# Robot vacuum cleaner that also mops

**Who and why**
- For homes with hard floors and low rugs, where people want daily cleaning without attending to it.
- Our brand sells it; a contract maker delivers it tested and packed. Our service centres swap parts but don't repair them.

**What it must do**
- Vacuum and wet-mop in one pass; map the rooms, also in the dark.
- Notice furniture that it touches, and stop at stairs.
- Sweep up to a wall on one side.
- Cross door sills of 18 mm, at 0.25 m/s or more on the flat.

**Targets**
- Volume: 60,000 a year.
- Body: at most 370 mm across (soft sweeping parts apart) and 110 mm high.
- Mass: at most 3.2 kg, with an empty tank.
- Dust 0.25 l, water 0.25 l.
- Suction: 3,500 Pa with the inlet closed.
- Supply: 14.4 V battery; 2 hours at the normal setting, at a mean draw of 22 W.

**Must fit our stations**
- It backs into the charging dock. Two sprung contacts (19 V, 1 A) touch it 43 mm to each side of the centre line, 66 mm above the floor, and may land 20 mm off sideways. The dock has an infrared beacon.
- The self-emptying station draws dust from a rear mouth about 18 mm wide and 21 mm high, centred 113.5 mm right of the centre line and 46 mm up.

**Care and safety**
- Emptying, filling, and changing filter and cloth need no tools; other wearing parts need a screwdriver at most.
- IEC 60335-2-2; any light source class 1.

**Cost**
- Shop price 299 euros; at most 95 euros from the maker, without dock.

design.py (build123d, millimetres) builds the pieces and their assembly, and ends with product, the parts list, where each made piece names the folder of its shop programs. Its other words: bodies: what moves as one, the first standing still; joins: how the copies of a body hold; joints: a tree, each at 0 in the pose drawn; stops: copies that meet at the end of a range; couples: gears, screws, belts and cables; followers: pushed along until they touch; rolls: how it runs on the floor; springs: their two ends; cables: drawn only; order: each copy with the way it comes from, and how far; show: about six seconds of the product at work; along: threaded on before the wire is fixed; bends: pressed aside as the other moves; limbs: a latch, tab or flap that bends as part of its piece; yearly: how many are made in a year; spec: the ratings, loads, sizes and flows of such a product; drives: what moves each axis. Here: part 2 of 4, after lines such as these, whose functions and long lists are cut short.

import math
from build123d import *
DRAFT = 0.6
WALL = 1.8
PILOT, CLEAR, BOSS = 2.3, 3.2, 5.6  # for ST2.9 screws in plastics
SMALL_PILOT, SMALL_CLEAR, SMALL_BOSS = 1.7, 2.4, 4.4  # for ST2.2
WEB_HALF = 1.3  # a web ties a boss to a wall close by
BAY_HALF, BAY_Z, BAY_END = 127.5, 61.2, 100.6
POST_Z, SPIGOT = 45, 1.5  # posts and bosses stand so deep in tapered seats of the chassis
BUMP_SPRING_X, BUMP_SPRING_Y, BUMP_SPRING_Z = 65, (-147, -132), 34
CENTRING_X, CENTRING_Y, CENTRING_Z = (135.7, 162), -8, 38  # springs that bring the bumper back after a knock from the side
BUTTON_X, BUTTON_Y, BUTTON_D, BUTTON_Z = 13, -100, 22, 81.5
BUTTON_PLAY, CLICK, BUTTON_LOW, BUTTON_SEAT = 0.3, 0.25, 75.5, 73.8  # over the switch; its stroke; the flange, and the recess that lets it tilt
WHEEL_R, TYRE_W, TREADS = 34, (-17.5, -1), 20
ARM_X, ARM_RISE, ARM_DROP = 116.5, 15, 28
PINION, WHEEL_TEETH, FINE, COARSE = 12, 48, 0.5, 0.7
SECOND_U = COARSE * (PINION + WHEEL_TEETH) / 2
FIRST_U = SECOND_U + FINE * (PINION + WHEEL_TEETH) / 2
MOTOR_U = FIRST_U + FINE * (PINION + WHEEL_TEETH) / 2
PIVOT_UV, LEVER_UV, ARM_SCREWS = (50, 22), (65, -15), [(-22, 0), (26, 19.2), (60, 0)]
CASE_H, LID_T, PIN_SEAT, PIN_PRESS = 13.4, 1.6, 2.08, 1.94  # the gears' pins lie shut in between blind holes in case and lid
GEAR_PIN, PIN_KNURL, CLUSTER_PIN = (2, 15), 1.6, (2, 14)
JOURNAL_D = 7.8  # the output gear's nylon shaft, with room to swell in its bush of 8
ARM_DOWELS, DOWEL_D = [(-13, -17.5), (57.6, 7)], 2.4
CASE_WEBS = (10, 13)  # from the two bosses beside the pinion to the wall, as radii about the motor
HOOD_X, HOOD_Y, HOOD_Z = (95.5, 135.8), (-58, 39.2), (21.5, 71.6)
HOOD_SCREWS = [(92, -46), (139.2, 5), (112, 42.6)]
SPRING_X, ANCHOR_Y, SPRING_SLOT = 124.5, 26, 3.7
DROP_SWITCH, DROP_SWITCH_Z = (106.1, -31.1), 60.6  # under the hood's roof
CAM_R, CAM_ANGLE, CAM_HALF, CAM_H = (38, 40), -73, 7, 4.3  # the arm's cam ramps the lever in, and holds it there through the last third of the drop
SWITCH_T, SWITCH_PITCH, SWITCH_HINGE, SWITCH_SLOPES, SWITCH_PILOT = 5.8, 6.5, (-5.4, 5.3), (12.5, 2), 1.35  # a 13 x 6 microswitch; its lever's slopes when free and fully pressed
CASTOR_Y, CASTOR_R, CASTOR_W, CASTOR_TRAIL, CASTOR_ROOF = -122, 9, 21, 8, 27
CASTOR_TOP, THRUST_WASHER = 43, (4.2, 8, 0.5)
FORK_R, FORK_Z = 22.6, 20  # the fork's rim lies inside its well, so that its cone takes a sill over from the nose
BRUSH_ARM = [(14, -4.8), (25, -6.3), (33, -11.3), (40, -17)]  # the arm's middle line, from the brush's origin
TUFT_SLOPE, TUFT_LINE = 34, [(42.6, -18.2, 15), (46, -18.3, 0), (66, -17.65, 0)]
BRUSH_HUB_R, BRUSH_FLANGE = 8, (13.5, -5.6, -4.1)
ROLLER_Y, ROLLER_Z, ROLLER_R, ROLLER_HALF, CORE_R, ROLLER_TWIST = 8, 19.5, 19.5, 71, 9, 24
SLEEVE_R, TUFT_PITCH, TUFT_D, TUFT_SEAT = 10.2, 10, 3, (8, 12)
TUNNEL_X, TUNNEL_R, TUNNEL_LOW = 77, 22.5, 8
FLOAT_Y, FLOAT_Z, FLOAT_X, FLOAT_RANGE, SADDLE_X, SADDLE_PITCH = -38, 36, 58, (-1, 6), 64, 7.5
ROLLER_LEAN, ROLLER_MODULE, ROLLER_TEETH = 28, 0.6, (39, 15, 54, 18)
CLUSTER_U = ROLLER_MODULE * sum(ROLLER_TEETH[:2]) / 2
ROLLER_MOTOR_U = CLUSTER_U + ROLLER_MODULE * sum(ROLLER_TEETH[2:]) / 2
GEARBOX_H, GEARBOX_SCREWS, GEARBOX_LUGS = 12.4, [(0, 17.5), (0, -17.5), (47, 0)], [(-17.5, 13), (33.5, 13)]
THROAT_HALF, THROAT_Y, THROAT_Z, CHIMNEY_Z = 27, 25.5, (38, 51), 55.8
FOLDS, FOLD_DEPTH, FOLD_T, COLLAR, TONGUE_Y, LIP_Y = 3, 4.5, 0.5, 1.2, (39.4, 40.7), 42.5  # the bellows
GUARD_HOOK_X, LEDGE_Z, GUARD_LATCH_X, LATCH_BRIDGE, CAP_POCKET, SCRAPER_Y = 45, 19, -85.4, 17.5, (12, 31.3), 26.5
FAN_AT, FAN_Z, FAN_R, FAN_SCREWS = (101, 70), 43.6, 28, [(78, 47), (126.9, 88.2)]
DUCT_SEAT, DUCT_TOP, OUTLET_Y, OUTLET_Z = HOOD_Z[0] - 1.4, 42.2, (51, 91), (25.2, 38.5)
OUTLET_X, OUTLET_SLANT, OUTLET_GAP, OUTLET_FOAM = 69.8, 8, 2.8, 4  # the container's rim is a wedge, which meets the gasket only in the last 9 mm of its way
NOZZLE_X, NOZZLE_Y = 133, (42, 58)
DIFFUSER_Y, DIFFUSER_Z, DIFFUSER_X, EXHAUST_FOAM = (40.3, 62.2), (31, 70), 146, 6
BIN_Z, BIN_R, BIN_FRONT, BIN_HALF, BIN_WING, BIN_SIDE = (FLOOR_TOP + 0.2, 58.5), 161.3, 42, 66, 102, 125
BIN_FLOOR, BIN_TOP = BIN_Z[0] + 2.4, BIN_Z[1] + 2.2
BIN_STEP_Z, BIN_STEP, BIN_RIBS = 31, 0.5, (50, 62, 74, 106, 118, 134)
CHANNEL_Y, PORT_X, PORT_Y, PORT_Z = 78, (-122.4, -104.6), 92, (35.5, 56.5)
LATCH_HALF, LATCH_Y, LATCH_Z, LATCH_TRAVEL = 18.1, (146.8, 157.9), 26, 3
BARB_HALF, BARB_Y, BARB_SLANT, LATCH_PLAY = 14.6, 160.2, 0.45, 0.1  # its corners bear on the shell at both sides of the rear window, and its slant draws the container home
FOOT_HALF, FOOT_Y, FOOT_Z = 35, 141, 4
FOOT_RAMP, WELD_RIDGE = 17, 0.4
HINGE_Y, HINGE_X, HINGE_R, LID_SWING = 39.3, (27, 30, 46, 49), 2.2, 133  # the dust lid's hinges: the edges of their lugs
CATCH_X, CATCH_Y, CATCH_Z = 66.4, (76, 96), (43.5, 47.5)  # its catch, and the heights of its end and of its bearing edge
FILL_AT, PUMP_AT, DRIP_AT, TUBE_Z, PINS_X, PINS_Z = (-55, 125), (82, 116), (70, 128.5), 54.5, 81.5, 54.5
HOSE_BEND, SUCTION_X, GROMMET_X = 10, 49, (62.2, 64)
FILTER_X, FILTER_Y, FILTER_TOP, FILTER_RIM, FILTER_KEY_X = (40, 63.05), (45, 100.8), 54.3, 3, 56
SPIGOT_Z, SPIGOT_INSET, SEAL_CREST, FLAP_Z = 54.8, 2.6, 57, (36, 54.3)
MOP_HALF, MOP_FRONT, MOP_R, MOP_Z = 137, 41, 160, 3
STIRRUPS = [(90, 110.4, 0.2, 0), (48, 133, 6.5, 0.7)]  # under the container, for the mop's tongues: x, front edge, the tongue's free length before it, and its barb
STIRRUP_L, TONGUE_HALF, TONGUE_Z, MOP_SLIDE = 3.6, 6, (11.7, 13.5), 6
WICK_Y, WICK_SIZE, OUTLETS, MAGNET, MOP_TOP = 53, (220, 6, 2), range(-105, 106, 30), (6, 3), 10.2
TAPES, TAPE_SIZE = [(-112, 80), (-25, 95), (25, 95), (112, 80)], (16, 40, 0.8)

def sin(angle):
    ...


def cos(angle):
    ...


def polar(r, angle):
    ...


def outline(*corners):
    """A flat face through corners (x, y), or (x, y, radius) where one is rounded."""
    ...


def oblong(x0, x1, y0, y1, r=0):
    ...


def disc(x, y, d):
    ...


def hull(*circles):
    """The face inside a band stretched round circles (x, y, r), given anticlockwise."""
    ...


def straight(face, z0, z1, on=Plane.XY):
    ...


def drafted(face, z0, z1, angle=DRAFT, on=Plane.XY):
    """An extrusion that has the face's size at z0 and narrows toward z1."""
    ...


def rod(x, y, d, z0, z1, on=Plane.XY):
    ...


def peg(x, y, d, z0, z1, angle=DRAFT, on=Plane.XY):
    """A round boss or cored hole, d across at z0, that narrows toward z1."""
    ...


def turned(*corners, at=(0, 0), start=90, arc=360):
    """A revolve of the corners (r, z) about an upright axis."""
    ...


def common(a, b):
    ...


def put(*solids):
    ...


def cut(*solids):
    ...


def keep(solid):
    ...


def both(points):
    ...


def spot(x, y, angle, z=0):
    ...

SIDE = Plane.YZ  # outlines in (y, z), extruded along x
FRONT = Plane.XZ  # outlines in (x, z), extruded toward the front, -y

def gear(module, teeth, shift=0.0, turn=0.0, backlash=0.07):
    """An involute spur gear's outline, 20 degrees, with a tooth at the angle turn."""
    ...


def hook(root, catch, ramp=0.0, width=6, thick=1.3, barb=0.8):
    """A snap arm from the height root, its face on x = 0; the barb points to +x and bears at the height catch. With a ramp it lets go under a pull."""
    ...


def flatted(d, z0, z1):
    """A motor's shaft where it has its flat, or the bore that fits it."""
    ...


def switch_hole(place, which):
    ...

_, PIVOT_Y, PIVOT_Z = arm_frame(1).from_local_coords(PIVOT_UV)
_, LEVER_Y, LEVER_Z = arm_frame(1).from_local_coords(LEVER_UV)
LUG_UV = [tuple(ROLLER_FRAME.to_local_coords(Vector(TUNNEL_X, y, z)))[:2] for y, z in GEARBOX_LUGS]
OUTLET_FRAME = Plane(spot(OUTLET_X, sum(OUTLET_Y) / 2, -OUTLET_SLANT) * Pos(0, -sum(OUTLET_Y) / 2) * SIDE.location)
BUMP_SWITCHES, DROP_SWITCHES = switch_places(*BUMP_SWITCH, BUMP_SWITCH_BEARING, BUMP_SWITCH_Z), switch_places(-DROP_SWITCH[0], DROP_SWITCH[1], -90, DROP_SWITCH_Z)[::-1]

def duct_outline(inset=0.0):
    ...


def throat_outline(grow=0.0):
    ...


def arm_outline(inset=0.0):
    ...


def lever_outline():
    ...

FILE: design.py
def make_left_wheel_case():
    (pu, pv), inner, outer = PIVOT_UV, HOOD_X[0] + 1.9 - ARM_X, HOOD_X[1] - 1.9 - ARM_X
    cam_place, cam = spot(pu, pv, CAM_ANGLE), outline((8, 0), (8, -CAM_H), (0, -CAM_H), (-8, 0))
    with BuildPart() as case:
        put(drafted(arm_outline(), 0, CASE_H), drafted(lever_outline(), 0, 2, 1), drafted(hull((pu, pv, 3.4), (pu - 6, 10, 6)), 0, 2, 1),
            drafted(hull((*LEVER_UV, 1.2), (MOTOR_U + 11.6, -5.6, 1.2)), 0, 6.5), drafted(hull((*LEVER_UV, 1), (MOTOR_U + 5.6, -11.6, 1)), 0, 4.6),
            drafted(oblong(pu - 1.2, pu + 1.2, 12, pv), 0, CASE_H), peg(pu, pv, 7.2, 0, outer), peg(pu, pv, 7.2, 0, inner), peg(0, 0, 15.4, 0, -4),
            cam_place * drafted(oblong(CAM_R[0] - 6, CAM_R[1], -CAM_HALF, CAM_HALF), 0, 2, 1),
            cam_place * common(straight(cam, 30, 50, SIDE), drafted(oblong(*CAM_R, -CAM_HALF, CAM_HALF), 0, -6)),  # for the drop switch
            *[rod(u, 0, 3.4, -0.5, 0) for u in (FIRST_U, SECOND_U)])
        cut(drafted(arm_outline(1.6), CASE_H + 0.1, WALL))
        put(peg(0, 0, 15.4, 0, 5.4), peg(SECOND_U, 0, 4.6, 1, 5), rod(FIRST_U, 0, 4.6, 1, 2.2), peg(*LEVER_UV, 3.6, 1, CASE_H),
            *[peg(u, v, SMALL_BOSS + 0.4, 0, CASE_H) for u, v in ARM_SCREWS], *[peg(u, v, 4.4, 0, CASE_H) for u, v in ARM_DOWELS],
            *[spot(MOTOR_U, 0, math.degrees(math.atan2(v, u - MOTOR_U))) * drafted(oblong(*CASE_WEBS, -WEB_HALF, WEB_HALF), 0, CASE_H) for u, v in (ARM_SCREWS[2], ARM_DOWELS[1])],
            *[turned((0, CASE_H), (DOWEL_D / 2, CASE_H), (DOWEL_D / 2, CASE_H + 2), (0.5, CASE_H + 3.2), (0, CASE_H + 3.2), at=at) for at in ARM_DOWELS])
        cut(turned((0, -4), (6.2, -4), (5.96, -1.8), (5.96, 4), (5.3, 4), (5.3, 5.5), (0, 5.5)), rod(pu, pv, 3.1, inner, outer), rod(MOTOR_U, 0, 6.5, -1, 3), *[rod(MOTOR_U, v, 2.2, -1, 3) for v in (8.5, -8.5)],
            *[rod(u, 0, d, z, 6) for u in (FIRST_U, SECOND_U) for d, z in ((PIN_PRESS, 0.5), (PIN_SEAT, 0.5 + PIN_KNURL))],
            *[peg(u, v, SMALL_PILOT + 0.05, CASE_H, 5) for u, v in ARM_SCREWS])
    return case.part


def make_left_wheel_lid():
    z0, z1, seat = CASE_H, CASE_H + LID_T, GEAR_PIN[1] + 0.7
    with BuildPart() as lid:
        put(straight(arm_outline(0.15), z0, z1), straight(lever_outline(), z0, z1), *[rod(u, v, 5.6, z0, z1) for u, v in ARM_SCREWS[:2] + ARM_DOWELS[:1]], peg(FIRST_U, 0, 4.6, z0, 8.6),
            *[rod(u, 0, 5, z1, seat + 1) for u in (FIRST_U, SECOND_U)])
        cut(rod(0, 0, 5.1, 5, 20), rod(FIRST_U, 0, 2.15, 5, seat), rod(SECOND_U, 0, PIN_SEAT, 5, seat), *[rod(u, v, SMALL_CLEAR, 5, 20) for u, v in ARM_SCREWS])
        (u0, v0), (u1, v1), r = *ARM_DOWELS, DOWEL_D / 2 + 0.04
        cut(rod(u0, v0, 2 * r, 5, 20), spot(u1, v1, math.degrees(math.atan2(v1 - v0, u1 - u0))) * straight(hull((-0.3, 0, r), (0.3, 0, r)), 5, 20))  # a hole and a slot for the dowels
        cut(peg(0, 0, 6, z0, z0 + 0.6, 45), peg(SECOND_U, 0, 3, z0, z0 + 0.6, 45), peg(FIRST_U, 0, 3.4, 8.6, 9.9, 30))  # lead-ins
    return lid.part


def mirrored(part, plane):
    with BuildPart() as other:
        add(part)
        mirror(about=plane, mode=Mode.REPLACE)
    return other.part


def make_right_wheel_case():
    return mirrored(make_left_wheel_case(), Plane.XZ)


def make_right_wheel_lid():
    return mirrored(make_left_wheel_lid(), Plane.XZ)


def small_gear(module, teeth=PINION, shift=0.3):
    return gear(module, teeth, shift, 180 + 180 / teeth)


def make_wheel_pinion():
    with BuildPart() as pinion:
        put(straight(small_gear(FINE), 2.2, 7))
        cut(flatted(1.94, 2, 8))
    return pinion.part


def make_first_gear():
    with BuildPart() as cluster:
        put(straight(gear(FINE, WHEEL_TEETH, -0.3), 2.4, 4.9), straight(small_gear(FINE), 4.9, 8.4))
        cut(rod(0, 0, 2.1, 2, 9))
    return cluster.part


def make_second_gear():
    with BuildPart() as cluster:
        put(straight(gear(FINE, WHEEL_TEETH, -0.3), 5.2, 8.2), straight(small_gear(COARSE), 8.2, CASE_H - 0.2))
        cut(rod(0, 0, 2.1, 5, 14))
    return cluster.part


def make_output_gear():
    with BuildPart() as output:
        put(straight(gear(COARSE, WHEEL_TEETH, -0.3), 8.5, CASE_H - 0.3), peg(0, 0, 10, 8.5, 4.2), peg(0, 0, JOURNAL_D, 4.2, -4.2, 0.55), rod(0, 0, 4.95, 12, CASE_H + LID_T),
            drafted(oblong(-2.7, 2.7, -2.7, 2.7, 0.5), -4.2, -11.5))
        cut(turned((4.2, 11), (13.4, 11), (13.5, 13.2), (4.1, 13.2)), rod(0, 0, PILOT, -12, -2.5), peg(0, 0, 3, CASE_H + LID_T, -1))
    return output.part


def make_wheel_hub():
    w0, w1 = TYRE_W[0], TYRE_W[1]
    with BuildPart() as hub:
        put(turned((0, -14), (28, -14), (28.2, w0), (30, w0), (30.2, -13), (30, w1), (28.4, w1), (28.2, -12), (9.7, -12), (9.5, w1), (8.3, w1), (8.1, -12), (5.2, -12), (5.1, -4.3), (0, -4.3)))
        with PolarLocations(0, 6):
            put(drafted(oblong(9, 29, -0.7, 0.7), -12.5, -4))
        cut(drafted(oblong(-2.75, 2.75, -2.75, 2.75, 0.5), -4.2, -11.5), rod(0, 0, CLEAR, -15, -10))
    return hub.part


def make_tyre():
    w0, w1 = TYRE_W
    middle, step = (w0 + w1) / 2, 360 / TREADS
    with BuildPart() as tyre:
        put(turned((30, w0), (WHEEL_R, w0), (WHEEL_R, w1), (30, w1), (30.2, -13)))
        groove = outline((WHEEL_R - 1.8, -1.5), (WHEEL_R + 1, -2.2), (WHEEL_R + 1, 2.2), (WHEEL_R - 1.8, 1.5))
        cut(*[Rot(0, 0, step * (k + row / 2)) * straight(groove, middle, end) for k in range(TREADS) for row, end in enumerate((w0 - 1, w1 + 1))])
    return tyre.part


def hood_room(grow=0.0):
    return drafted(oblong(HOOD_X[0] + 1.6 - grow, HOOD_X[1] - 1.6 + grow, -70, HOOD_Y[1] - 1.6 + grow, 1), HOOD_Z[0], HOOD_Z[1] - 1.6 + grow)


def hood_notch():
    return drafted(oblong(90, 101, -72, -17), 74, 29.3)


def hood_pin_holes():
    return [rod(PIVOT_Y, PIVOT_Z, 2.95, 88, HOOD_X[0] + 2, SIDE), rod(PIVOT_Y, PIVOT_Z, 3.08, HOOD_X[1] - 2, 144, SIDE)]


def hood_spring_slot():
    """The spring is laid in through it from above, and hooked over the horn on its floor."""
    return drafted(oblong(SPRING_X - SPRING_SLOT, SPRING_X + SPRING_SLOT, -70, ANCHOR_Y + 9.8), HOOD_Z[1] + 0.1, LEVER_Z - 3.3)


def hood_spring_peg():
    return peg(CENTRING_Y, CENTRING_Z, 4.4, CENTRING_X[0] - 0.5, CENTRING_X[0] + 9, 3, SIDE)


def make_left_wheel_hood():
    z0, z1 = HOOD_Z
    seat, (pin, screw_hole) = DROP_SWITCH_Z + SWITCH_T, (switch_hole(DROP_SWITCHES[0], k) for k in (1, -1))
    with BuildPart() as hood:
        put(drafted(oblong(*HOOD_X, *HOOD_Y, 2.5), z0, z1))
        put(drafted(oblong(HOOD_X[0] - 1.8, HOOD_X[0] + 1, HOOD_Y[0] + 0.4, -14), z0, 29.3),
            *[peg(x, y, BOSS + 0.4, z0, 29.3 if y < 0 else 31) for x, y in HOOD_SCREWS],
            *[drafted(oblong(x - 1 - dx, x + 1 + dx, y - 1 - dy, y + 1 + dy), z0, 29.3) for (x, y), (dx, dy) in zip([(94.5, -46), (136.8, 5), (112, 40.2)], [(0.5, 1), (0.5, 1), (1, 0.5)])])
        cut(hood_room(), hood_notch())
        put(peg(*pin, 4, z1 - 1, seat), rod(*pin, 1.9, seat, seat - 4), peg(*screw_hole, 4, z1 - 1, seat))
        put(drafted(oblong(ARM_X + 0.6, ARM_X + 2.8, -0.2, 8), z1 - 1, WHEEL_R + 20.2),  # upper stop
            drafted(oblong(ARM_X - 0.2, ARM_X + 2, -36.1, -29), z1 - 1, 62.8),  # lower stop
            drafted(oblong(SPRING_X - SPRING_SLOT - 1.6, SPRING_X + SPRING_SLOT + 1.6, ANCHOR_Y - 0.3, HOOD_Y[1] - 1), z1 - 1, LEVER_Z - 5.3),
            hood_spring_peg(), *[peg(x, y, BOSS + 0.4, z0, z0 - SPIGOT, 4) for x, y in HOOD_SCREWS])
        cut(*hood_pin_holes(), hood_spring_slot(), rod(*screw_hole, SWITCH_PILOT, seat, z1), *[peg(x, y, PILOT + 0.1, z0 - SPIGOT, 32) for x, y in HOOD_SCREWS])
        put(peg(SPRING_X, ANCHOR_Y + 1.7, 3.4, LEVER_Z - 3.4, z1))  # the deck closes over the horn
    return hood.part


def make_right_wheel_hood():
    return mirrored(make_left_wheel_hood(), Plane.YZ)


def coil(outer, wire, length):
    with BuildPart() as spring:
        with BuildSketch():
            Circle(outer / 2)
            Circle(outer / 2 - wire, mode=Mode.SUBTRACT)
        extrude(amount=length)
    return spring.part


WHEEL_SPRING = (6, 0.7, ANCHOR_Y - LEVER_Y - 1.7)  # outside diameter, wire, fitted length
BUMPER_SPRING = (6, 0.4, BUMP_SPRING_Y[1] - BUMP_SPRING_Y[0])
CENTRING_SPRING = (6, 0.6, CENTRING_X[1] - CENTRING_X[0])
LATCH_SPRING = (6, 0.5, LATCH_Z - BIN_FLOOR)
BUTTON_SPRING = (6, 0.3, BUTTON_Z - 1.5 - BUTTON_SEAT)


def make_wheel_spring():
    return coil(*WHEEL_SPRING)


def make_bumper_spring():
    return coil(*BUMPER_SPRING)


def make_centring_spring():
    return coil(*CENTRING_SPRING)


def make_latch_spring():
    return coil(*LATCH_SPRING)


def make_button_spring():
    return coil(*BUTTON_SPRING)


# ---------------------------------------------------------------- castor and side brush
def castor_pocket():
    return drafted(oblong(-CASTOR_W / 2 - 0.4, CASTOR_W / 2 + 0.4, CASTOR_TRAIL - CASTOR_R - 0.8, CASTOR_TRAIL + CASTOR_R + 0.8, 3), 5, 2 * CASTOR_R + 0.8)


def castor_axle_holes():
    return [rod(CASTOR_TRAIL, CASTOR_R, 1.95, s * (CASTOR_W / 2), s * 24, SIDE) for s in (1, -1)]


def make_castor_fork():
    with BuildPart() as fork:
        put(turned((0, 6.5), (14.3, 6.5), (FORK_R - 0.1, FORK_Z - 1), (FORK_R, FORK_Z), (FORK_R - 1.6, FORK_Z), (15.2, 10.8), (0, 10.8)))
        put(common(drafted(oblong(-CASTOR_W / 2 - 2, CASTOR_W / 2 + 2, CASTOR_TRAIL - CASTOR_R - 2.4, CASTOR_TRAIL + CASTOR_R + 2.4, 4.5), 8, 20.6),
                   turned((0, 7), (13.8, 7), (21.4, 18.4), (21.4, 22), (0, 22))), peg(0, 0, 8.3, 10, CASTOR_ROOF - THRUST_WASHER[2]))
        cut(castor_pocket(), *castor_axle_holes(), rod(0, 0, 3.92, 20.2, 28))
    return fork.part


def make_castor_roller():
    half = CASTOR_W / 2
    with BuildPart() as roller:
        with BuildSketch(Plane.XZ) as section:
            with BuildLine():
                ThreePointArc((6.2, -half), (CASTOR_R, 0), (6.2, half))
                Polyline((6.2, half), (5.2, half), (5.05, 1), (2.65, 1), (2.5, half), (1.16, half), (1.05, 0), (1.16, -half), (2.5, -half), (2.65, -1), (5.05, -1), (5.2, -half), (6.2, -half))
            make_face()
        revolve(section.sketch, Axis.Z)
        cut(*[Rot(0, 0, a) * drafted(oblong(6.1, 10, -0.6, 0.6), s * half, s * (half - 3), 2) for a in range(0, 360, 30) for s in (1, -1)])  # tread on its shoulders
    return roller.part


STEM = [(0, 20.6), (1.7, 20.6), (2, 20.9), (2, CASTOR_TOP + 0.2), (3.5, CASTOR_TOP + 0.2), (3.5, CASTOR_TOP + 1.7), (0, CASTOR_TOP + 1.7)]  # the knurl that is rolled on its foot is not drawn


def make_castor_stem():
    with BuildPart() as stem:
        put(turned(*STEM))
    return stem.part


def arm_section(half):
    """The side brush's arm in section, half thick to each side of its middle line."""
    line = Edge.make_spline([Vector(p) for p in BRUSH_ARM])
    sides = [[line @ t + (line % t).rotate(Axis.Z, 90) * way for t in (0, 0.25, 0.5, 0.75, 1)] for way in (half, -half)]
    upper, lower = (Edge.make_spline(points) for points in sides)
    return Face(Wire([upper, Edge.make_line(sides[0][-1], sides[1][-1]), lower, Edge.make_line(sides[1][0], sides[0][0])]))


TUFT_PLACES = [Rot(0, 0, a) for a in (0, 120, 240)]


def across(r, z, slope):
    """The plane that cuts a tuft where it falls outward at this slope."""
    return Plane((r, 0, z), (sin(slope), 0, cos(slope)), (cos(slope), 0, -sin(slope)))


TUFT_SOCKET = across(*BRUSH_ARM[-1], TUFT_SLOPE)


def make_bristle_tuft():
    planes = [TUFT_SOCKET.offset(-4), TUFT_SOCKET.offset(0.1), *[across(r, z, slope) for r, z, slope in TUFT_LINE]]
    with BuildPart() as tuft:
        for plane, (thick, wide) in zip(planes, ((1.8, 3.4), (1.8, 3.4), (2, 4.2), (2, 5), (2, 8))):
            with BuildSketch(plane):
                Ellipse(thick / 2, wide / 2)
        loft(ruled=True)
    return tuft.part


def make_side_brush_hub():
    """Takes the shaft's square and the screw; the rubber of the arms runs through the holes in its flange."""
    r, (rim, z0, z1) = BRUSH_HUB_R, BRUSH_FLANGE
    with BuildPart() as hub:
        put(turned((0, -0.9), (5.2, -0.9), (5.4, -3), (r, -3), (r, z1), (rim, z1), (rim, z0), (r, z0), (r, -6.6), (6.4, -9.4), (3.4, -9.4), (3.3, -6.6), (0, -6.6)))
        cut(drafted(oblong(-2.58, 2.58, -2.58, 2.58), -0.9, -5), rod(0, 0, CLEAR, -10, 0), *[rod(*polar(r + 2.8, a), 2.6, -7, -3) for a in range(30, 360, 60)])
    return hub.part


def make_side_brush():
    with BuildPart() as brush:
        put(turned((BRUSH_HUB_R, -3), (15.5, -3), (16, -6.4, 1), (BRUSH_HUB_R, -6.6)))
        put(*[Rot(0, 0, a) * straight(arm_section(1.5), -2.6, 2.6, FRONT) for a in (0, 120, 240)],
            *[place * straight(oblong(-1.9, 1.9, -2.9, 2.9, 1), -5, 0, TUFT_SOCKET) for place in TUFT_PLACES])
        cut(*[place * make_bristle_tuft() for place in TUFT_PLACES], make_side_brush_hub())
    return brush.part


# ---------------------------------------------------------------- roller module
def tunnel_section(r):
    with BuildSketch(mode=Mode.PRIVATE) as section:
        with BuildLine():
            a, b = (ROLLER_Y - r * cos(1), ROLLER_Z + r * sin(1)), (ROLLER_Y + r * cos(1), ROLLER_Z + r * sin(1))
            ThreePointArc(a, (ROLLER_Y, ROLLER_Z + r), b)
            Polyline(b, (b[0] + 0.2, TUNNEL_LOW), (a[0] - 0.2, TUNNEL_LOW), a)
        make_face()
    return section.face()


def tunnel_rooms():
    low, end = TUNNEL_LOW, TUNNEL_X - 2
    slot = outline((ROLLER_Y - 11.9, low), (ROLLER_Y + 11.9, low), (ROLLER_Y + 11.7, ROLLER_Z + 11.7, 11), (ROLLER_Y - 11.7, ROLLER_Z + 11.7, 11))
    return [common(straight(tunnel_section(TUNNEL_R - 2), -80, 80, SIDE), drafted(oblong(-end - 2.3, end, -40, 50), low, 60)),
            drafted(oblong(-THROAT_HALF - 4.6, THROAT_HALF + 4.6, ROLLER_Y + 2, THROAT_Y - WALL, 2), low, CHIMNEY_Z - WALL),
            straight(oblong(-ROLLER_HALF - 0.3, ROLLER_HALF + 0.3, SCRAPER_Y, SCRAPER_Y + 4.3), low, low + 0.9),  # it pinches the scraper
            drafted(oblong(-89.4, -70, ROLLER_Y - 10.3, ROLLER_Y + 10.3), low, ROLLER_Z + 10.1), straight(slot, 70, TUNNEL_X + 1, SIDE)]


def throat_window():
    return straight(throat_outline(COLLAR), 3 - THROAT_Y, -THROAT_Y - 6, FRONT)

def make_roller_housing():
    low = TUNNEL_LOW
    arm = outline((FLOAT_Y - 3.4, FLOAT_Z - 4), (-22, FLOAT_Z - 4), (-13.5, 20), (-6, 36), (-22, FLOAT_Z + 3), (FLOAT_Y - 3.3, FLOAT_Z + 3))
    with BuildPart() as housing:
        put(common(straight(tunnel_section(TUNNEL_R), -80, TUNNEL_X, SIDE), drafted(oblong(-TUNNEL_X - 2.3, 90, -40, 50), low, 60)),
            drafted(oblong(-THROAT_HALF - 6.4, THROAT_HALF + 6.4, ROLLER_Y, THROAT_Y, 3.5), low, CHIMNEY_Z),
            drafted(oblong(-91, -70, ROLLER_Y - CAP_POCKET[0], ROLLER_Y + CAP_POCKET[0], 1.5), low, CAP_POCKET[1]))
        put(*[common(straight(arm, x - 3, x + 3, SIDE), drafted(oblong(x - 1.7, x + 1.7, -60, 20), 18, 42)) for x in (FLOAT_X, -FLOAT_X)],
            *[rod(FLOAT_Y, FLOAT_Z, 4.9, s * FLOAT_X, s * (SADDLE_X + 2), SIDE) for s in (1, -1)],
            *[drafted(oblong(x - 4, x + 4, ROLLER_Y - 24.3, ROLLER_Y + 24.3), low, LEDGE_Z) for x in (GUARD_HOOK_X, -GUARD_HOOK_X)],
            *[common(straight(outline((y - 2.7 - 1.5 * (y > 0), low), (y + 2.7 + 1.5 * (y < 0), low), (y + 2.5 + 1.5 * (y < 0), z + 2.5), (y - 2.5 - 1.5 * (y > 0), z + 2.5)), 60, TUNNEL_X, SIDE),
                     drafted(oblong(TUNNEL_X - 7, 90, -40, 50), low, 20)) for y, z in GEARBOX_LUGS])
        cut(*tunnel_rooms())
        cut(throat_window(), *[rod(y, z, SMALL_PILOT, TUNNEL_X - 6, TUNNEL_X, SIDE) for y, z in GEARBOX_LUGS])
    return housing.part


def bellows_bore(y0, y1):
    """The air's way through the folds and the lip."""
    return throat_loft((0, y0), *bellows_folds(0, 0.7, 1.75), (0.1, TONGUE_Y[1] + 0.6), (2.1, LIP_Y), (2.1, y1))


def bellows_folds(grow, root, crest):
    start = THROAT_Y + 0.5
    pitch = (TONGUE_Y[0] - 0.9 - start) / FOLDS
    fold = [(0, root), (FOLD_DEPTH, crest), (FOLD_DEPTH, pitch - crest), (0, pitch - root)]
    return [(grow + depth, start + k * pitch + y) for k in range(FOLDS) for depth, y in fold]


def throat_loft(*stations):
    return Solid.make_loft([(FRONT.offset(-y) * throat_outline(grow)).outer_wire() for grow, y in stations], ruled=True)


def make_inlet_bellows():
    """Its thin folds follow the floating throat. One grooved collar is buttoned into the housing, the other stands in the bulkhead, and a lip lies on the container."""
    band = lambda grow, y0, y1: straight(throat_outline(grow), -y0, -y1, FRONT)
    inside, outside, (front, rear) = THROAT_Y - WALL - 0.4, THROAT_Y - 0.35, TONGUE_Y
    with BuildPart() as bellows:
        put(throat_loft((1.1, inside - 1.4), (2, inside)), band(COLLAR + 0.1, inside, outside), band(3, outside, THROAT_Y + 0.5),
            throat_loft((FOLD_T, THROAT_Y), *bellows_folds(FOLD_T, 0.3, 1.35), (FOLD_T, front)),
            band(3, front - 0.9, front), band(COLLAR + 0.1, front, rear), band(3, rear, rear + 0.7), throat_loft((1.2, rear + 0.6), (2.7, LIP_Y - 0.35), (2.7, LIP_Y)))
        cut(bellows_bore(inside - 2, LIP_Y + 1))
    return bellows.part


GUARD_HOOKS = [(x, ROLLER_Y - 24.4 * s, 90 * s) for x in (GUARD_HOOK_X, -GUARD_HOOK_X) for s in (1, -1)]
GUARD_LATCHES = [spot(GUARD_LATCH_X, ROLLER_Y - (CAP_POCKET[0] + 0.5) * s, 90 * s) for s in (1, -1)]


def guard_windows():
    return [spot(*h) * straight(oblong(-0.15, 1.4, -3.1, 3.1), 5, TUNNEL_LOW) for h in GUARD_HOOKS] + [place * straight(oblong(-2.2, 1.9, -3.9, 3.9), 5, TUNNEL_LOW) for place in GUARD_LATCHES]


def guard_latch():
    """A rocker on two springy posts, with a square barb over the pocket of the roller's cap. A pinch on its lower end frees it."""
    z0, catch, barb = TUNNEL_LOW - WALL, CAP_POCKET[1] + 0.05, 1.5
    rocker = outline((-4.4, z0), (-0.25, z0), (0, catch), (barb, catch), (barb, catch + 0.5), (-0.2, catch + 3.6), (-1.5, catch + 3.6), (-2, 13))
    posts = drafted(oblong(-2.1, -0.1, -5.5, 5.5), z0, LATCH_BRIDGE + 2.5) - drafted(oblong(-3, 1, -3.9, 3.9), z0, LATCH_BRIDGE)
    flanks = straight(outline((-2.87, z0), (2.87, z0), (3, LATCH_BRIDGE), (2.8, catch + 4), (-2.8, catch + 4), (-3, LATCH_BRIDGE)), -6, 6, SIDE)
    return posts + common(straight(rocker, -4, 4, FRONT), flanks)


def make_roller_guard():
    z0, z1 = TUNNEL_LOW - WALL, TUNNEL_LOW
    with BuildPart() as guard:
        put(straight(oblong(-TUNNEL_X - 2.6, TUNNEL_X - 0.3, ROLLER_Y - 27.5, ROLLER_Y + 27.5, 3), z0, z1),
            straight(oblong(-91, -TUNNEL_X, ROLLER_Y - CAP_POCKET[0] - 2.6, ROLLER_Y + CAP_POCKET[0] + 2.6), z0, z1))  # fingers reach the latches beside this end
        cut(straight(oblong(-ROLLER_HALF - 1.5, ROLLER_HALF + 1.5, ROLLER_Y - 17, SCRAPER_Y, 1), 0, 9), *guard_windows(),
            straight(oblong(-ROLLER_HALF - 0.3, ROLLER_HALF + 0.3, SCRAPER_Y + 2.75, SCRAPER_Y + 4.1), z1 - 0.6, z1))  # groove for the scraper's bead
        put(*[spot(*h) * hook(z1, LEDGE_Z + 0.05, ramp=0.7) for h in GUARD_HOOKS], *[place * guard_latch() for place in GUARD_LATCHES],
            drafted(outline((-89.1, ROLLER_Y - 10), (-83.3, ROLLER_Y - 10), (-83.3, ROLLER_Y + 10), (-89.1, ROLLER_Y + 10), (-89.1, ROLLER_Y + 8.4),
                            (-85, ROLLER_Y + 8.4), (-85, ROLLER_Y - 8.4), (-89.1, ROLLER_Y - 8.4)), z1, ROLLER_Z + 2))  # holds the roller's cap
    return guard.part


SCRAPER = [(-1, -1), (0.6, -6), (1.6, -6), (0.8, -1), (3.5, -1), (3.5, 0), (0, 0), (0, 1.8), (2.8, 1.8), (2.8, 1.25), (4, 1.25), (4, 2.8), (-1, 2.8)]  # it clips round the guard's edge


def make_scraper():
    with BuildPart() as scraper:
        put(straight(outline(*SCRAPER), -ROLLER_HALF, ROLLER_HALF, SIDE))
    return scraper.part


def make_pivot_plate():
    with BuildPart() as plate:
        with BuildSketch():
            RectangleRounded(2 * SADDLE_PITCH + 8, 8, 1)
            with Locations((SADDLE_PITCH, 0), (-SADDLE_PITCH, 0)):
                Circle(CLEAR / 2, mode=Mode.SUBTRACT)
        extrude(amount=1)
    return plate.part


def gearbox_outline(inset=0.0):
    return hull((0, 0, 14.8 - inset), (CLUSTER_U, 0, 19.6 - inset), (ROLLER_MOTOR_U, 0, 13 - inset), (CLUSTER_U, 0, 19.6 - inset))


def make_roller_gear_case():
    with BuildPart() as case:
        put(drafted(gearbox_outline(), 0, GEARBOX_H), peg(0, 0, 23, 0, -4), *[straight(hull((u, v, 2.8), (u / 3, v / 3, 5)), 0, 2) for u, v in LUG_UV])
        cut(drafted(gearbox_outline(1.6), GEARBOX_H + 0.1, 2))
        put(rod(CLUSTER_U, 0, 4.6, 1, 2.25), *[peg(u, v, SMALL_BOSS + 0.4, 0, GEARBOX_H) for u, v in GEARBOX_SCREWS])
        cut(turned((0, -4), (9.7, -4), (9.46, -1.9), (9.46, 1), (8.2, 1), (8.2, 2.1), (0, 2.1)), rod(CLUSTER_U, 0, PIN_SEAT, 0.8, 3), rod(ROLLER_MOTOR_U, 0, 10.1, -1, 3), *[rod(ROLLER_MOTOR_U, v, 2.8, -1, 3) for v in (8, -8)],
            *[peg(u, v, SMALL_PILOT + 0.05, GEARBOX_H, 4) for u, v in GEARBOX_SCREWS], *[rod(u, v, SMALL_CLEAR, -1, 3) for u, v in LUG_UV])
    return case.part


def make_roller_gear_lid():
    z0, z1 = GEARBOX_H, GEARBOX_H + LID_T
    with BuildPart() as lid:
        put(straight(gearbox_outline(0.15), z0, z1), *[rod(u, v, 5.6, z0, z1) for u, v in GEARBOX_SCREWS[:2]], rod(CLUSTER_U, 0, 4.6, 11.1, z0), rod(CLUSTER_U, 0, 5, z1, z1 + 2),
            peg(-4.5, 0, 3, z0, 7.2))  # keeps the output gear in its bearing
        cut(rod(CLUSTER_U, 0, PIN_SEAT, 5, z1 + 1), *[rod(u, v, SMALL_CLEAR, 5, 20) for u, v in GEARBOX_SCREWS])
    return lid.part


def make_roller_output_gear():
    with BuildPart() as output:
        put(straight(gear(ROLLER_MODULE, ROLLER_TEETH[0], -0.15), 2.5, 6.5), rod(0, 0, 12.4, 1, 2.5), rod(0, 0, 10.08, -4, 1))
        cut(drafted(oblong(-2.65, 2.65, -2.65, 2.65, 0.4), -4, 4.5))
    return output.part


def make_roller_cluster_gear():
    with BuildPart() as cluster:
        put(straight(small_gear(ROLLER_MODULE, ROLLER_TEETH[1], 0.15), 2.4, 7.4), straight(gear(ROLLER_MODULE, ROLLER_TEETH[2]), 7.4, 10.9))
        cut(rod(0, 0, 2.1, 2, 12))
    return cluster.part


def make_roller_pinion():
    with BuildPart() as pinion:
        put(straight(small_gear(ROLLER_MODULE, ROLLER_TEETH[3], 0), 6.8, 11.8))
        cut(flatted(2.24, 6, 13))
    return pinion.part


CORE_ENDS = (-TUNNEL_X, TUNNEL_X - 4.3)


def core_bore():
    z0, z1 = CORE_ENDS
    return turned((0, z0 - 3), (6.96, z0 - 3), (6.96, z0 + 5), (6.5, z0 + 5), (5.1, z1 - 2), (0, z1 - 2))


def blade_angle(z):
    return ROLLER_TWIST * (abs(z) / ROLLER_HALF - 0.5)


TUFT_ROWS = [[Rot(0, 0, turn) * Pos(-SLEEVE_R * sin(blade_angle(z)), 0, z) * Rot(-90, 0, 0) for z in range(-end, end + 1, TUFT_PITCH)] for turn, end in ((0, 65), (180, 60))]
ROLLER_TUFTS = TUFT_ROWS[0] + TUFT_ROWS[1]


def tuft_bosses():
    return [place * peg(0, 0, TUFT_D + 2.8, CORE_R - 2, TUFT_SEAT[1], 3) for place in ROLLER_TUFTS]


def make_roller_core():
    z0, z1 = CORE_ENDS
    with BuildPart() as core:
        put(rod(0, 0, 2 * CORE_R, z0, z1), Rot(0, 0, 45) * drafted(oblong(-2.55, 2.55, -2.55, 2.55, 0.4), z1, z1 + 5.6), *tuft_bosses())
        cut(core_bore(), rod(0, 0, 2, z1 - 0.5, z1 + 6), *[place * peg(0, 0, TUFT_D + 0.07, *TUFT_SEAT[::-1], 0.55) for place in ROLLER_TUFTS])
    return core.part


def chevron(section):
    """The section wound along the roller, to one hand and back."""
    half = Solid.extrude_linear_with_rotation(Rot(0, 0, blade_angle(0)) * section, (0, 0, 0), (0, 0, ROLLER_HALF), ROLLER_TWIST)
    return half + half.mirror(Plane.XY)


def make_roller_blade():
    """Both vanes stand on one sleeve, which is moulded round the core and keyed by its bosses."""
    vane = outline((CORE_R + 0.2, -1.6), (ROLLER_R - 0.03, -0.55), (ROLLER_R - 0.03, 0.55), (CORE_R + 0.2, 1.6))
    lands = outline((6, 0), (5.6, SLEEVE_R + 0.1), (-5.6, SLEEVE_R + 0.1), (-6, 0), (-5.6, -SLEEVE_R - 0.1), (5.6, -SLEEVE_R - 0.1))  # flat round the bosses
    with BuildPart() as blade:
        put(Rot(0, 0, 45) * rod(0, 0, 2 * SLEEVE_R, -ROLLER_HALF, ROLLER_HALF), straight(lands, -ROLLER_HALF, ROLLER_HALF), *[chevron(Rot(0, 0, a) * vane) for a in (0, 180)])
        cut(rod(0, 0, 2 * CORE_R, *CORE_ENDS), *tuft_bosses())
    return blade.part


def make_roller_tuft():
    with BuildPart() as tuft:
        for z, thick, wide in ((TUFT_SEAT[0], TUFT_D + 0.08, TUFT_D + 0.08), (TUFT_SEAT[1] + 0.2, TUFT_D + 0.08, TUFT_D + 0.08), (ROLLER_R - 0.5, 3.2, 8)):
            with BuildSketch(Plane.XY.offset(z)):
                Ellipse(wide / 2, thick / 2, rotation=90)
        loft(ruled=True)
    return tuft.part


def make_roller_cap():
    z0 = CORE_ENDS[0]
    with BuildPart() as cap:
        put(drafted(oblong(TUNNEL_LOW - ROLLER_Z + 0.05, 10, -9.9, 9.9, 1), z0 - 0.6, z0 - 6), rod(0, 0, 9, z0 - 0.7, z0), rod(0, 0, 7.08, z0, z0 + 5))
        cut(drafted(oblong(TUNNEL_LOW - ROLLER_Z + 1.7, 8.4, -8.3, 8.3, 1), z0 - 6.1, z0 - 2.4), peg(0, 0, 3.6, z0 - 3, z0 + 3.4))
    return cap.part


# ---------------------------------------------------------------- air path
def outlet_outline(grow=0.0):
    return oblong(OUTLET_Y[0] - grow, OUTLET_Y[1] + grow, OUTLET_Z[0] - grow, OUTLET_Z[1] + grow, 2 + grow / 2)


def duct_window():
    return straight(outlet_outline(), BIN_HALF - 2, 80, SIDE) - straight(oblong(0, 150, 0, 60), OUTLET_GAP + 2.3, 30, OUTLET_FRAME)


def make_fan_duct():
    z0 = HOOD_Z[0]
    with BuildPart() as duct:
        put(drafted(duct_outline(), z0, DUCT_TOP), *[peg(x, y, BOSS + 0.4, z0, end, angle) for x, y in FAN_SCREWS for end, angle in ((FAN_Z, DRAFT), (z0 - SPIGOT, 4))],
            drafted(hull((*FAN_SCREWS[1], 1), (FAN_AT[0] + 15, FAN_AT[1] + 10.5, 1)), z0, DUCT_TOP))
        cut(drafted(duct_outline(1.6), z0, DUCT_TOP - 1.6) - peg(*FAN_SCREWS[0], BOSS + 0.9, FAN_Z, z0 - 1))
        cut(duct_window(), rod(*FAN_AT, 30, 30, 45), *[peg(x, y, PILOT + 0.1, end, (z0 + FAN_Z) / 2 + way) for x, y in FAN_SCREWS for end, way in ((z0 - SPIGOT, -2), (FAN_Z, 1))])
    return duct.part


def make_duct_gasket():  # both its ends press on the cup of the duct's front screw
    with BuildPart() as gasket:
        put(straight(duct_outline(-0.3), 0, 2))
        cut(straight(duct_outline(2.8), 0, 2), rod(*FAN_SCREWS[0], 10, 0, 2))
    return gasket.part


def make_fan_gasket():
    with BuildPart() as gasket:
        with BuildSketch():
            Circle(20.5)
            Circle(15, mode=Mode.SUBTRACT)
        extrude(amount=2)
    return gasket.part


def make_outlet_gasket():
    with BuildPart() as gasket:
        put(straight(outlet_outline(3.5), 0, OUTLET_FOAM))
        cut(straight(outlet_outline(), 0, OUTLET_FOAM))
    return gasket.part


def nozzle_outline(grow=0.0):
    return oblong(NOZZLE_Y[0] - grow, NOZZLE_Y[1] + grow, FAN_Z - grow, FAN_Z + 18 + grow, 2 + grow)


def diffuser_outline(inset=0.0):
    return oblong(DIFFUSER_Y[0] + inset, DIFFUSER_Y[1] - inset, DIFFUSER_Z[0] + inset, DIFFUSER_Z[1] - inset, 3 - inset)


def make_exhaust_duct():
    """Spreads the fan's jet over the foam, behind the grille."""
    x0, floor = NOZZLE_X - 3, NOZZLE_X + 1.5
    with BuildPart() as duct:
        put(drafted(diffuser_outline(), DIFFUSER_X, NOZZLE_X), drafted(nozzle_outline(1.45), NOZZLE_X, x0))
        cut(drafted(diffuser_outline(1.5), DIFFUSER_X, floor), straight(nozzle_outline(0.05), x0, NOZZLE_X), straight(nozzle_outline(-1.5), x0, floor))
        put(*[drafted(oblong(sum(DIFFUSER_Y) / 2 - 0.6, sum(DIFFUSER_Y) / 2 + 0.6, *zs), floor - 0.1, DIFFUSER_X - EXHAUST_FOAM) for zs in ((32, 42), (63, 69))])
    return duct.part


def make_exhaust_filter():
    with BuildPart() as foam:
        put(straight(diffuser_outline(1), 0, EXHAUST_FOAM))
    return foam.part


# ---------------------------------------------------------------- container and mop
def within(face, radius):
    return (face & disc(0, 0, 2 * radius)).face()


def bin_outline(inset=0.0):
    half, side, front, wing, channel = BIN_HALF - inset, BIN_SIDE - inset, BIN_FRONT + inset, BIN_WING + inset, CHANNEL_Y + inset
    return within(outline((-half, front + 3), (1.5 - half, front), (half - 1.5, front), (half, front + 3), (half, wing), (side - 2, wing), (side - 2, 170), (-side, 170), (-side, channel), (-half, channel)), BIN_R - inset)


def bin_rooms():
    """Dust chamber with its channel to the port, water tank, pump pocket and latch pocket."""
    a, y, r, port = BIN_HALF - WALL, BIN_WING + WALL, BIN_R - WALL, PORT_X[1] + 0.6
    dust = outline((-a, BIN_FRONT + WALL), (a, BIN_FRONT + WALL), (a, BIN_WING), (port, BIN_WING), (port, 170), (WALL - BIN_SIDE, 170),
                   (WALL - BIN_SIDE, CHANNEL_Y + WALL), (-a, CHANNEL_Y + WALL))
    tower, back = LATCH_HALF + 2.5, LATCH_Y[0] - 2.6
    tank = outline((port + WALL, y), (a - 2, y), (a - 2, 170), (tower, 170), (tower, back), (-tower, back), (-tower, 170), (port + WALL, 170))
    faces = [within(dust, r), within(tank, r), within(oblong(a - 0.2, 116, y, 170), r)]
    floor = turned((0, BIN_FLOOR), (151.6, BIN_FLOOR), (163, 20.4), (163, 70), (0, 70), start=270)
    stepped = turned((0, BIN_FLOOR), (151.6, BIN_FLOOR), (r - 0.45 - BIN_STEP, 18.9), (r - 0.3 - BIN_STEP, BIN_STEP_Z + 1), (163, BIN_STEP_Z + 5), (163, 70), (0, 70), start=270)
    return [common(drafted(f, BIN_Z[1], BIN_Z[0]), stepped) for f in faces] + [
        common(drafted(oblong(-LATCH_HALF - 0.6, LATCH_HALF + 0.6, LATCH_Y[0] - 0.7, LATCH_Y[1] + 0.6), BIN_Z[1], BIN_Z[0]), floor)]


def tube_notch(grow=0.0):
    """The suction tube's way from the tank to the pump."""
    y, low, top = PUMP_AT[1], TUBE_Z - 4.1 - grow, BIN_Z[1] + 0.2 + grow
    return outline((y - 4.1 - grow, low, 3), (y + 4.1 + grow, low, 3), (y + 4.2 + grow, top), (y - 4.2 - grow, top))


def bin_notches():
    return [drafted(oblong(-BARB_HALF - 0.4, BARB_HALF + 0.4, LATCH_Y[1] - 1, 165), BIN_Z[1] + 0.1, LATCH_Z - 2),
            drafted(oblong(PINS_X - 5.15, PINS_X + 5.15, BIN_WING - 1, BIN_WING + 3), BIN_Z[1] + 0.1, PINS_Z - 4),
            straight(tube_notch(), BIN_HALF - 5, BIN_HALF + 1, SIDE)]


def port_outline(grow=0.0):
    return oblong(PORT_X[0] - grow, PORT_X[1] + grow, PORT_Z[0] - grow, PORT_Z[1] + grow, 2.5 + grow)


def outlet_window():
    return drafted(outlet_outline(0.9), OUTLET_X + 5, BIN_HALF - 2.6, on=SIDE)


def stirrup_ways():
    return [straight(oblong(x - TONGUE_HALF - 0.3, x + TONGUE_HALF + 0.3, y - 1, 165), TONGUE_Z[0] - 0.1, BIN_Z[0]) for x, y, *_ in both(STIRRUPS)]


def hinge_hole(side, d):
    return rod(HINGE_Y, BIN_Z[1], d, side * (HINGE_X[0] - 0.5), side * (BIN_SIDE + 2), SIDE)


def bin_windows():
    """Inlet in front, outlet on the left, port and stirrups at the rear, and the holes of the hinges."""
    return {"-Y": [straight(throat_outline(), -BIN_FRONT - 2.6, -BIN_FRONT + 2, FRONT)],
            "+X": [outlet_window(), hinge_hole(1, 1.95)], "-X": [hinge_hole(-1, 1.95)],
            "+Y": [straight(port_outline(0.05), -95, -165, FRONT) - rod(0, 0, 2 * 158.7, 0, 70), *stirrup_ways()]}


def hinge_lugs(section, spans):
    return [straight(section, s * x0, s * x1, SIDE) for s in (1, -1) for x0, x1 in spans]


def make_container():
    z0, z1 = BIN_Z
    low_r, wall = BIN_R - 0.45 - BIN_STEP, BIN_HALF - 0.5
    foot = within(oblong(-FOOT_HALF, FOOT_HALF, FOOT_Y, 170), low_r - 0.15)
    skid = outline((FOOT_Y + 0.6, FOOT_Z), (FOOT_Y + 0.6, z0 + 0.3), (FOOT_Y - FOOT_RAMP, z0 + 0.3))
    lug = disc(HINGE_Y, z1, 2 * HINGE_R) + outline((HINGE_Y, z1), (HINGE_Y, z1 - HINGE_R), (BIN_FRONT + 0.5, z1 - 3.3), (BIN_FRONT + 0.5, z1))
    tooth = outline((wall, CATCH_Z[1] + 0.05), (CATCH_X + 0.55, CATCH_Z[1] + 0.05), (CATCH_X + 0.55, CATCH_Z[1] + 0.7), (wall, CATCH_Z[1] + 3.6))
    with BuildPart() as container:
        put(drafted(bin_outline(), z1, z0))
        keep(turned((0, z0), (152, z0), (low_r, 17), (low_r + 0.15, BIN_STEP_Z), (163, BIN_STEP_Z + 1), (163, 70), (0, 70), start=270))
        cut(straight(outline((BIN_FRONT, z0 + 1.9), (BIN_FRONT, z0), (BIN_FRONT + 5, z0)), -BIN_HALF, BIN_HALF, SIDE))  # lead-in
        put(drafted(foot, 17.2, FOOT_Z), *[Rot(0, 0, a) * drafted(oblong(150, low_r - 0.4, -0.7, 0.7), 17.2, z0) for a in BIN_RIBS])  # the mop's rim bears on these ribs
        put(*[common(straight(skid, x - 1, x + 1, SIDE), drafted(oblong(x - 0.8, x + 0.8, 100, 170), z0 + 0.4, FOOT_Z)) for x in (k * (FOOT_HALF - 1) / 2 for k in range(-2, 3))],  # they ride over a sill
            *[drafted(oblong(x - TONGUE_HALF - 2.3, x + TONGUE_HALF + 2.3, y, y + STIRRUP_L), z0 + 0.1, TONGUE_Z[0] - 2.1) for x, y, *_ in both(STIRRUPS)],
            peg(*DRIP_AT, 4, z0 + 0.1, MOP_TOP + 0.4), *hinge_lugs(lug.face(), (HINGE_X[:2], HINGE_X[2:])), straight(tooth, -CATCH_Y[0] - 6, -CATCH_Y[1] + 6, FRONT),
            common(drafted(outlet_outline(2.9), wall - 0.5, 80, on=SIDE), straight(oblong(0, 150, 0, 60), -20, 0, OUTLET_FRAME)))
        cut(*bin_rooms(), drafted(within(oblong(1.6 - FOOT_HALF, FOOT_HALF - 1.6, FOOT_Y + 1.6, 170), low_r - 1.9), FOOT_Z - 0.1, z0))
        floor = BIN_FLOOR - 0.8
        put(peg(*PUMP_AT, 22, floor, floor + 12) - peg(*PUMP_AT, 19.2, floor + 12.1, floor - 1), peg(*DRIP_AT, 6.8, floor, floor + 8), peg(0, 150, 4.4, floor, floor + 5),
            *[Rot(0, 0, a) * drafted(oblong(155.5, low_r - 0.8, -0.65, 0.65), 17.5, BIN_STEP_Z) for a in BIN_RIBS],
            *[drafted(oblong(x - 0.8, x + 0.8, LATCH_Y[0] - 1, LATCH_Y[1] - 2), floor, LATCH_Z - LATCH_TRAVEL) for x in (13, -13)],
            *[straight(oblong(x - 0.7, x + 0.7, LATCH_Y[1] + LATCH_PLAY, LATCH_Y[1] + 1), 18.5, z1) for x in (LATCH_HALF - 1.2, 1.2 - LATCH_HALF)],  # the latch runs on these
            drafted(oblong(FILTER_KEY_X - 0.9, FILTER_KEY_X + 0.9, BIN_FRONT + 1, FILTER_Y[0] + 2), floor, FILTER_TOP),  # lets the filter in one way only
            *[drafted(oblong(FILTER_X[0] - 2, FILTER_X[0] + 0.38, *ys), floor, FILTER_TOP) for ys in ((BIN_FRONT + 1, FILTER_Y[0] + FILTER_RIM), (FILTER_Y[1] - FILTER_RIM, BIN_WING + 1))])  # filter guides
        cut(*bin_notches(), *[w for group in bin_windows().values() for w in group], rod(102, 109, 2, 10, 20),  # the pump pocket's drain
            turned((0, 7), (0.65, 7), (0.65, floor + 2), (1.8, floor + 2), (1.85, floor + 7.2), (2.3, floor + 8), (0, floor + 8), at=DRIP_AT))  # drip hole, and the socket that grips the hose
    return container.part


def lid_opening(inset=0.0):
    """Where the dust lid lies."""
    x, y = WALL - BIN_HALF + inset, CHANNEL_Y - inset
    return outline((-70, 30), (70, 30), (70, BIN_WING - inset), (x, BIN_WING - inset), (x, y), (-70, y))


def dust_mouth(inset=0.0):
    half = BIN_HALF - WALL - inset
    return oblong(-half, half, BIN_FRONT + WALL + inset, BIN_WING - inset)


def plug_recess(grow=0.0):
    return hull((*FILL_AT, 9.7 + grow), (FILL_AT[0] - 17, FILL_AT[1], 4.6 + grow))


def weld_ridges():
    """The energy director, along the middle of the walls round the tank and the dust channel. The weld melts it down."""
    r, z, front = BIN_R - WALL / 2, BIN_Z[1], BIN_WING + WALL / 2
    on_rim = lambda x: (x, math.sqrt(r ** 2 - x ** 2))
    port, left, side, tower, back, channel = PORT_X[1] + 1.5, sum(GROMMET_X) / 2, WALL / 2 - BIN_SIDE, LATCH_HALF + 1.55, LATCH_Y[0] - 1.65, CHANNEL_Y + WALL / 2
    chains = [[on_rim(port), (port, front), (left, front), on_rim(left)], [on_rim(tower), (tower, back), (-tower, back), on_rim(-tower)], [on_rim(side), (side, channel), (-BIN_HALF, channel)]]
    section = lambda middle: [(middle - 0.55, z + 0.1), (middle - 0.05, z - WELD_RIDGE), (middle + 0.05, z - WELD_RIDGE), (middle + 0.55, z + 0.1)]
    bearing = lambda x: math.degrees(math.acos(x / r))
    return [*[spot(*a, math.degrees(math.atan2(b[1] - a[1], b[0] - a[0]))) * straight(outline(*section(0)), -0.2, math.dist(a, b) + 0.2, SIDE) for chain in chains for a, b in zip(chain, chain[1:])],
            *[turned(*section(r), start=bearing(x0), arc=bearing(x1) - bearing(x0)) for x0, x1 in ((117, tower - 0.3), (0.3 - tower, side - 0.2))]]


def make_tank_cover():  # welded on by ultrasound
    z0, z1 = BIN_Z[1], BIN_TOP
    with BuildPart() as cover:
        put(straight(bin_outline(), z0, z1))
        cut(straight(lid_opening(), 50, 70), straight(oblong(-BARB_HALF - 0.3, BARB_HALF + 0.3, LATCH_Y[1] - 3 - LATCH_PLAY, 170), 50, 70))
        put(*weld_ridges())
        put(rod(*FILL_AT, 18, z0 - 2.6, z0), straight(plug_recess(1.8), z0 - 1.4, z0),
            drafted(oblong(-BIN_HALF, WALL - BIN_HALF, CHANNEL_Y + WALL + 0.05, BIN_WING - 0.05), z0, SPIGOT_Z),  # closes the lid's seat over the channel
            straight(oblong(-95, 55, BIN_WING + WALL + 0.1, BIN_WING + WALL + 1.3), z0 - 2, z0),
            *[turned((BIN_R - WALL - 1.3, z0 - 2), (BIN_R - WALL - 0.15, z0 - 2), (BIN_R - WALL - 0.1, z0), (BIN_R - WALL - 1.4, z0), start=a, arc=arc) for a, arc in ((50, 14), (69, 12), (99, 28))])
        cut(straight(plug_recess(), z1 - 1.6, 70), rod(*FILL_AT, 14, 50, 70), rod(FILL_AT[0] + 20, FILL_AT[1], 1, 50, 70))  # filling hole and vent
    return cover.part


def make_fill_plug():
    top = BIN_TOP
    with BuildPart() as plug:
        put(straight(hull((0, 0, 9.3), (-12, 0, 4)), top - 1.6, top),  # with a tab to pull it by
            turned((7.35, top - 1.6), (7.35, top - 4.8), (7.7, top - 5.3), (6.3, top - 7), (5, top - 7), (5, top - 1.6)))
    return plug.part


def make_tube_grommet():  # its flanges lie on both faces of the tank's wall
    x0, x1 = GROMMET_X
    with BuildPart() as grommet:
        put(straight(tube_notch(0.4), x0 - 0.2, x1 + 0.2), *[straight(tube_notch(1.6), x, x + 1.2) for x in (x0 - 1.3, x1 + 0.1)])
        cut(straight(oblong(100, 130, BIN_Z[1] + 0.6, 70), 50, 70), rod(PUMP_AT[1], TUBE_Z, 3.7, 50, 70))
    return grommet.part


def catch_window():
    return straight(oblong(CATCH_Y[0] + 5.5, CATCH_Y[1] - 5.5, CATCH_Z[1], CATCH_Z[1] + 4.2), CATCH_X - 0.5, BIN_SIDE + 2, SIDE)


def make_dust_lid():
    z0, z1, x, end = BIN_Z[1], BIN_TOP, CATCH_X, CATCH_Z[0]
    knuckle = disc(HINGE_Y, z0, 2 * HINGE_R - 0.2) + oblong(HINGE_Y - 4, BIN_FRONT + 1, z0, z1)  # its heel stops the open lid
    catch = outline((x - 2, z0), (x, z0), (x + 0.15, end), (x + 4, end), (x + 4, end + 1.3), (x + 1.3, end + 1.8), (x + 1.3, z1), (x - 2, z1))  # with a lip for the thumb
    with BuildPart() as lid:
        put(straight(bin_outline(), z0, z1))
        keep(straight(lid_opening(0.2), 50, 70))
        put(drafted(dust_mouth(SPIGOT_INSET), z0, SPIGOT_Z) - drafted(dust_mouth(SPIGOT_INSET + 1.45), SPIGOT_Z - 0.1, z0 + 0.1),
            *[common(lug, drafted(oblong(*sorted((s * (HINGE_X[1] + 0.2), s * (HINGE_X[2] - 0.2))), 30, 50), z1, 55)) for s, lug in zip((1, -1), hinge_lugs(knuckle.face(), [HINGE_X[1:3]]))],
            straight(catch, -CATCH_Y[0], -CATCH_Y[1], FRONT))
        cut(catch_window(), hinge_hole(1, 2.2), hinge_hole(-1, 2.2))
    return lid.part


def make_lid_seal():  # a band with a thin lip, which the suction draws onto the wall
    with BuildPart() as seal:
        put(drafted(dust_mouth(-0.35), SEAL_CREST, SPIGOT_Z, 45) - drafted(dust_mouth(0.8), SEAL_CREST, SPIGOT_Z, 45), straight(dust_mouth(SPIGOT_INSET - 0.85), SPIGOT_Z, BIN_Z[1]))
        cut(straight(dust_mouth(SPIGOT_INSET + 0.05), 50, 70))
    return seal.part


def make_inlet_flap():  # the suction lifts it, and it falls shut on the dirt
    with BuildPart() as flap:
        put(straight(oblong(-THROAT_HALF - 2.5, THROAT_HALF + 2.5, *FLAP_Z, 2), 0, 0.8))
    return flap.part


def make_latch():
    y0, y1 = LATCH_Y
    top = BIN_Z[1] - 0.05
    barb = outline((y1 - 3, top - 1.5), (BARB_Y, top - 1.5), (BARB_Y, BAY_Z), (BARB_Y - BARB_SLANT, top + 5.1), (BARB_Y - BARB_SLANT - 0.7, top + 5.1), (y1 - 3, top + 1.8))
    with BuildPart() as latch:
        put(drafted(oblong(-LATCH_HALF, LATCH_HALF, LATCH_Z - 0.05, top, 1), -y1, -y0, on=FRONT))
        cut(drafted(oblong(1.6 - LATCH_HALF, LATCH_HALF - 1.6, LATCH_Z + 1.6, 38, 1), -y1, -y0 - 1.6, on=FRONT),
            drafted(oblong(1.6 - LATCH_HALF, LATCH_HALF - 1.6, 39.8, top - 2.4, 1), -y1, -y1 + 5, on=FRONT),
            drafted(oblong(1.9 - LATCH_HALF, LATCH_HALF - 1.9, 39.9, top - 1.8, 1), -y0, -y1 + 6.6, on=FRONT))
        put(straight(barb, -BARB_HALF, BARB_HALF, SIDE))
    return latch.part


def make_port():
    with BuildPart() as port:
        put(drafted(port_outline(0.02), -124, -PORT_Y, 0.5, FRONT))
        keep(rod(0, 0, 2 * (BIN_R - 0.6), 0, 70))
        cut(drafted(port_outline(-1.3), -125, -PORT_Y - 11, 0.5, FRONT), drafted(port_outline(-2.2), -PORT_Y - 11.1, -PORT_Y - 1.5, 0.5, FRONT),  # a frame lies inside its mouth
            straight(oblong(PORT_X[0] + 4, PORT_X[1] - 4, PORT_Z[0] + 3.5, PORT_Z[1] - 6.5, 1), -80, -100, FRONT))
    return port.part


def make_port_flap():
    with BuildPart() as flap:
        put(straight(oblong(PORT_X[0] + 2.6, PORT_X[1] - 2.6, PORT_Z[0] + 2.6, PORT_Z[1] - 2.6, 1.5), 0, 1))
    return flap.part


def filter_outline(inset=0.0):
    return oblong(FILTER_Y[0] + inset, FILTER_Y[1] - inset, BIN_FLOOR + inset, FILTER_TOP - inset, 1)


def make_foam_filter():
    with BuildPart() as foam:
        put(straight(filter_outline(FILTER_RIM - 0.4), 0, 4))
    return foam.part


def make_filter_gasket():
    with BuildPart() as gasket:
        put(straight(filter_outline(0.4), 0, 1.5))
        cut(straight(filter_outline(3.45), 0, 1.5))
    return gasket.part


def make_pump_sleeve():
    with BuildPart() as sleeve:
        put(turned((0, 0), (9.5, 0), (9.65, 11), (7.8, 11), (7.8, 1.5), (0, 1.5)))
    return sleeve.part


def mop_outline(inset=0.0):
    x, y = FOOT_HALF + 1 + inset, FOOT_Y - 4.5 - inset
    return within(outline((inset - MOP_HALF, MOP_FRONT + inset, 4), (MOP_HALF - inset, MOP_FRONT + inset, 4), (MOP_HALF - inset, 170), (x, 170), (x, y), (-x, y), (-x, 170), (inset - MOP_HALF, 170)), MOP_R - inset)


def hook_tape(grow=0.0):
    width, length, thick = TAPE_SIZE
    with BuildPart() as tape:
        with BuildSketch():
            Rectangle(width + 2 * grow, length + 2 * grow)
        extrude(amount=thick)
    return tape.part


def tongue(x, y, free, barb):
    """It slides rearward into its stirrup, so that the floor's drag keeps it home; the barb holds it when the robot backs."""
    (low, top), root, beyond = TONGUE_Z, y - free, y + STIRRUP_L + 0.1
    tip = y + MOP_SLIDE - 0.2
    section = outline((root - 3, MOP_Z), (root - 0.1, MOP_Z), (root, low), (beyond, low), (beyond + 0.8, low - barb), (tip, low + 0.3), (tip, top - 0.5), (tip - 4, top), (root - 2.85, top, 1))
    return common(straight(section, x - TONGUE_HALF, x + TONGUE_HALF, SIDE), drafted(oblong(x - TONGUE_HALF, x + TONGUE_HALF, 90, 170), MOP_Z, top))


def tongue_windows():
    return [drafted(oblong(x - TONGUE_HALF - 0.5, x + TONGUE_HALF + 0.5, y - free - 0.7, y + MOP_SLIDE + 0.5), MOP_Z, TONGUE_Z[0] + 0.3, 3) for x, y, free, _ in both(STIRRUPS)]
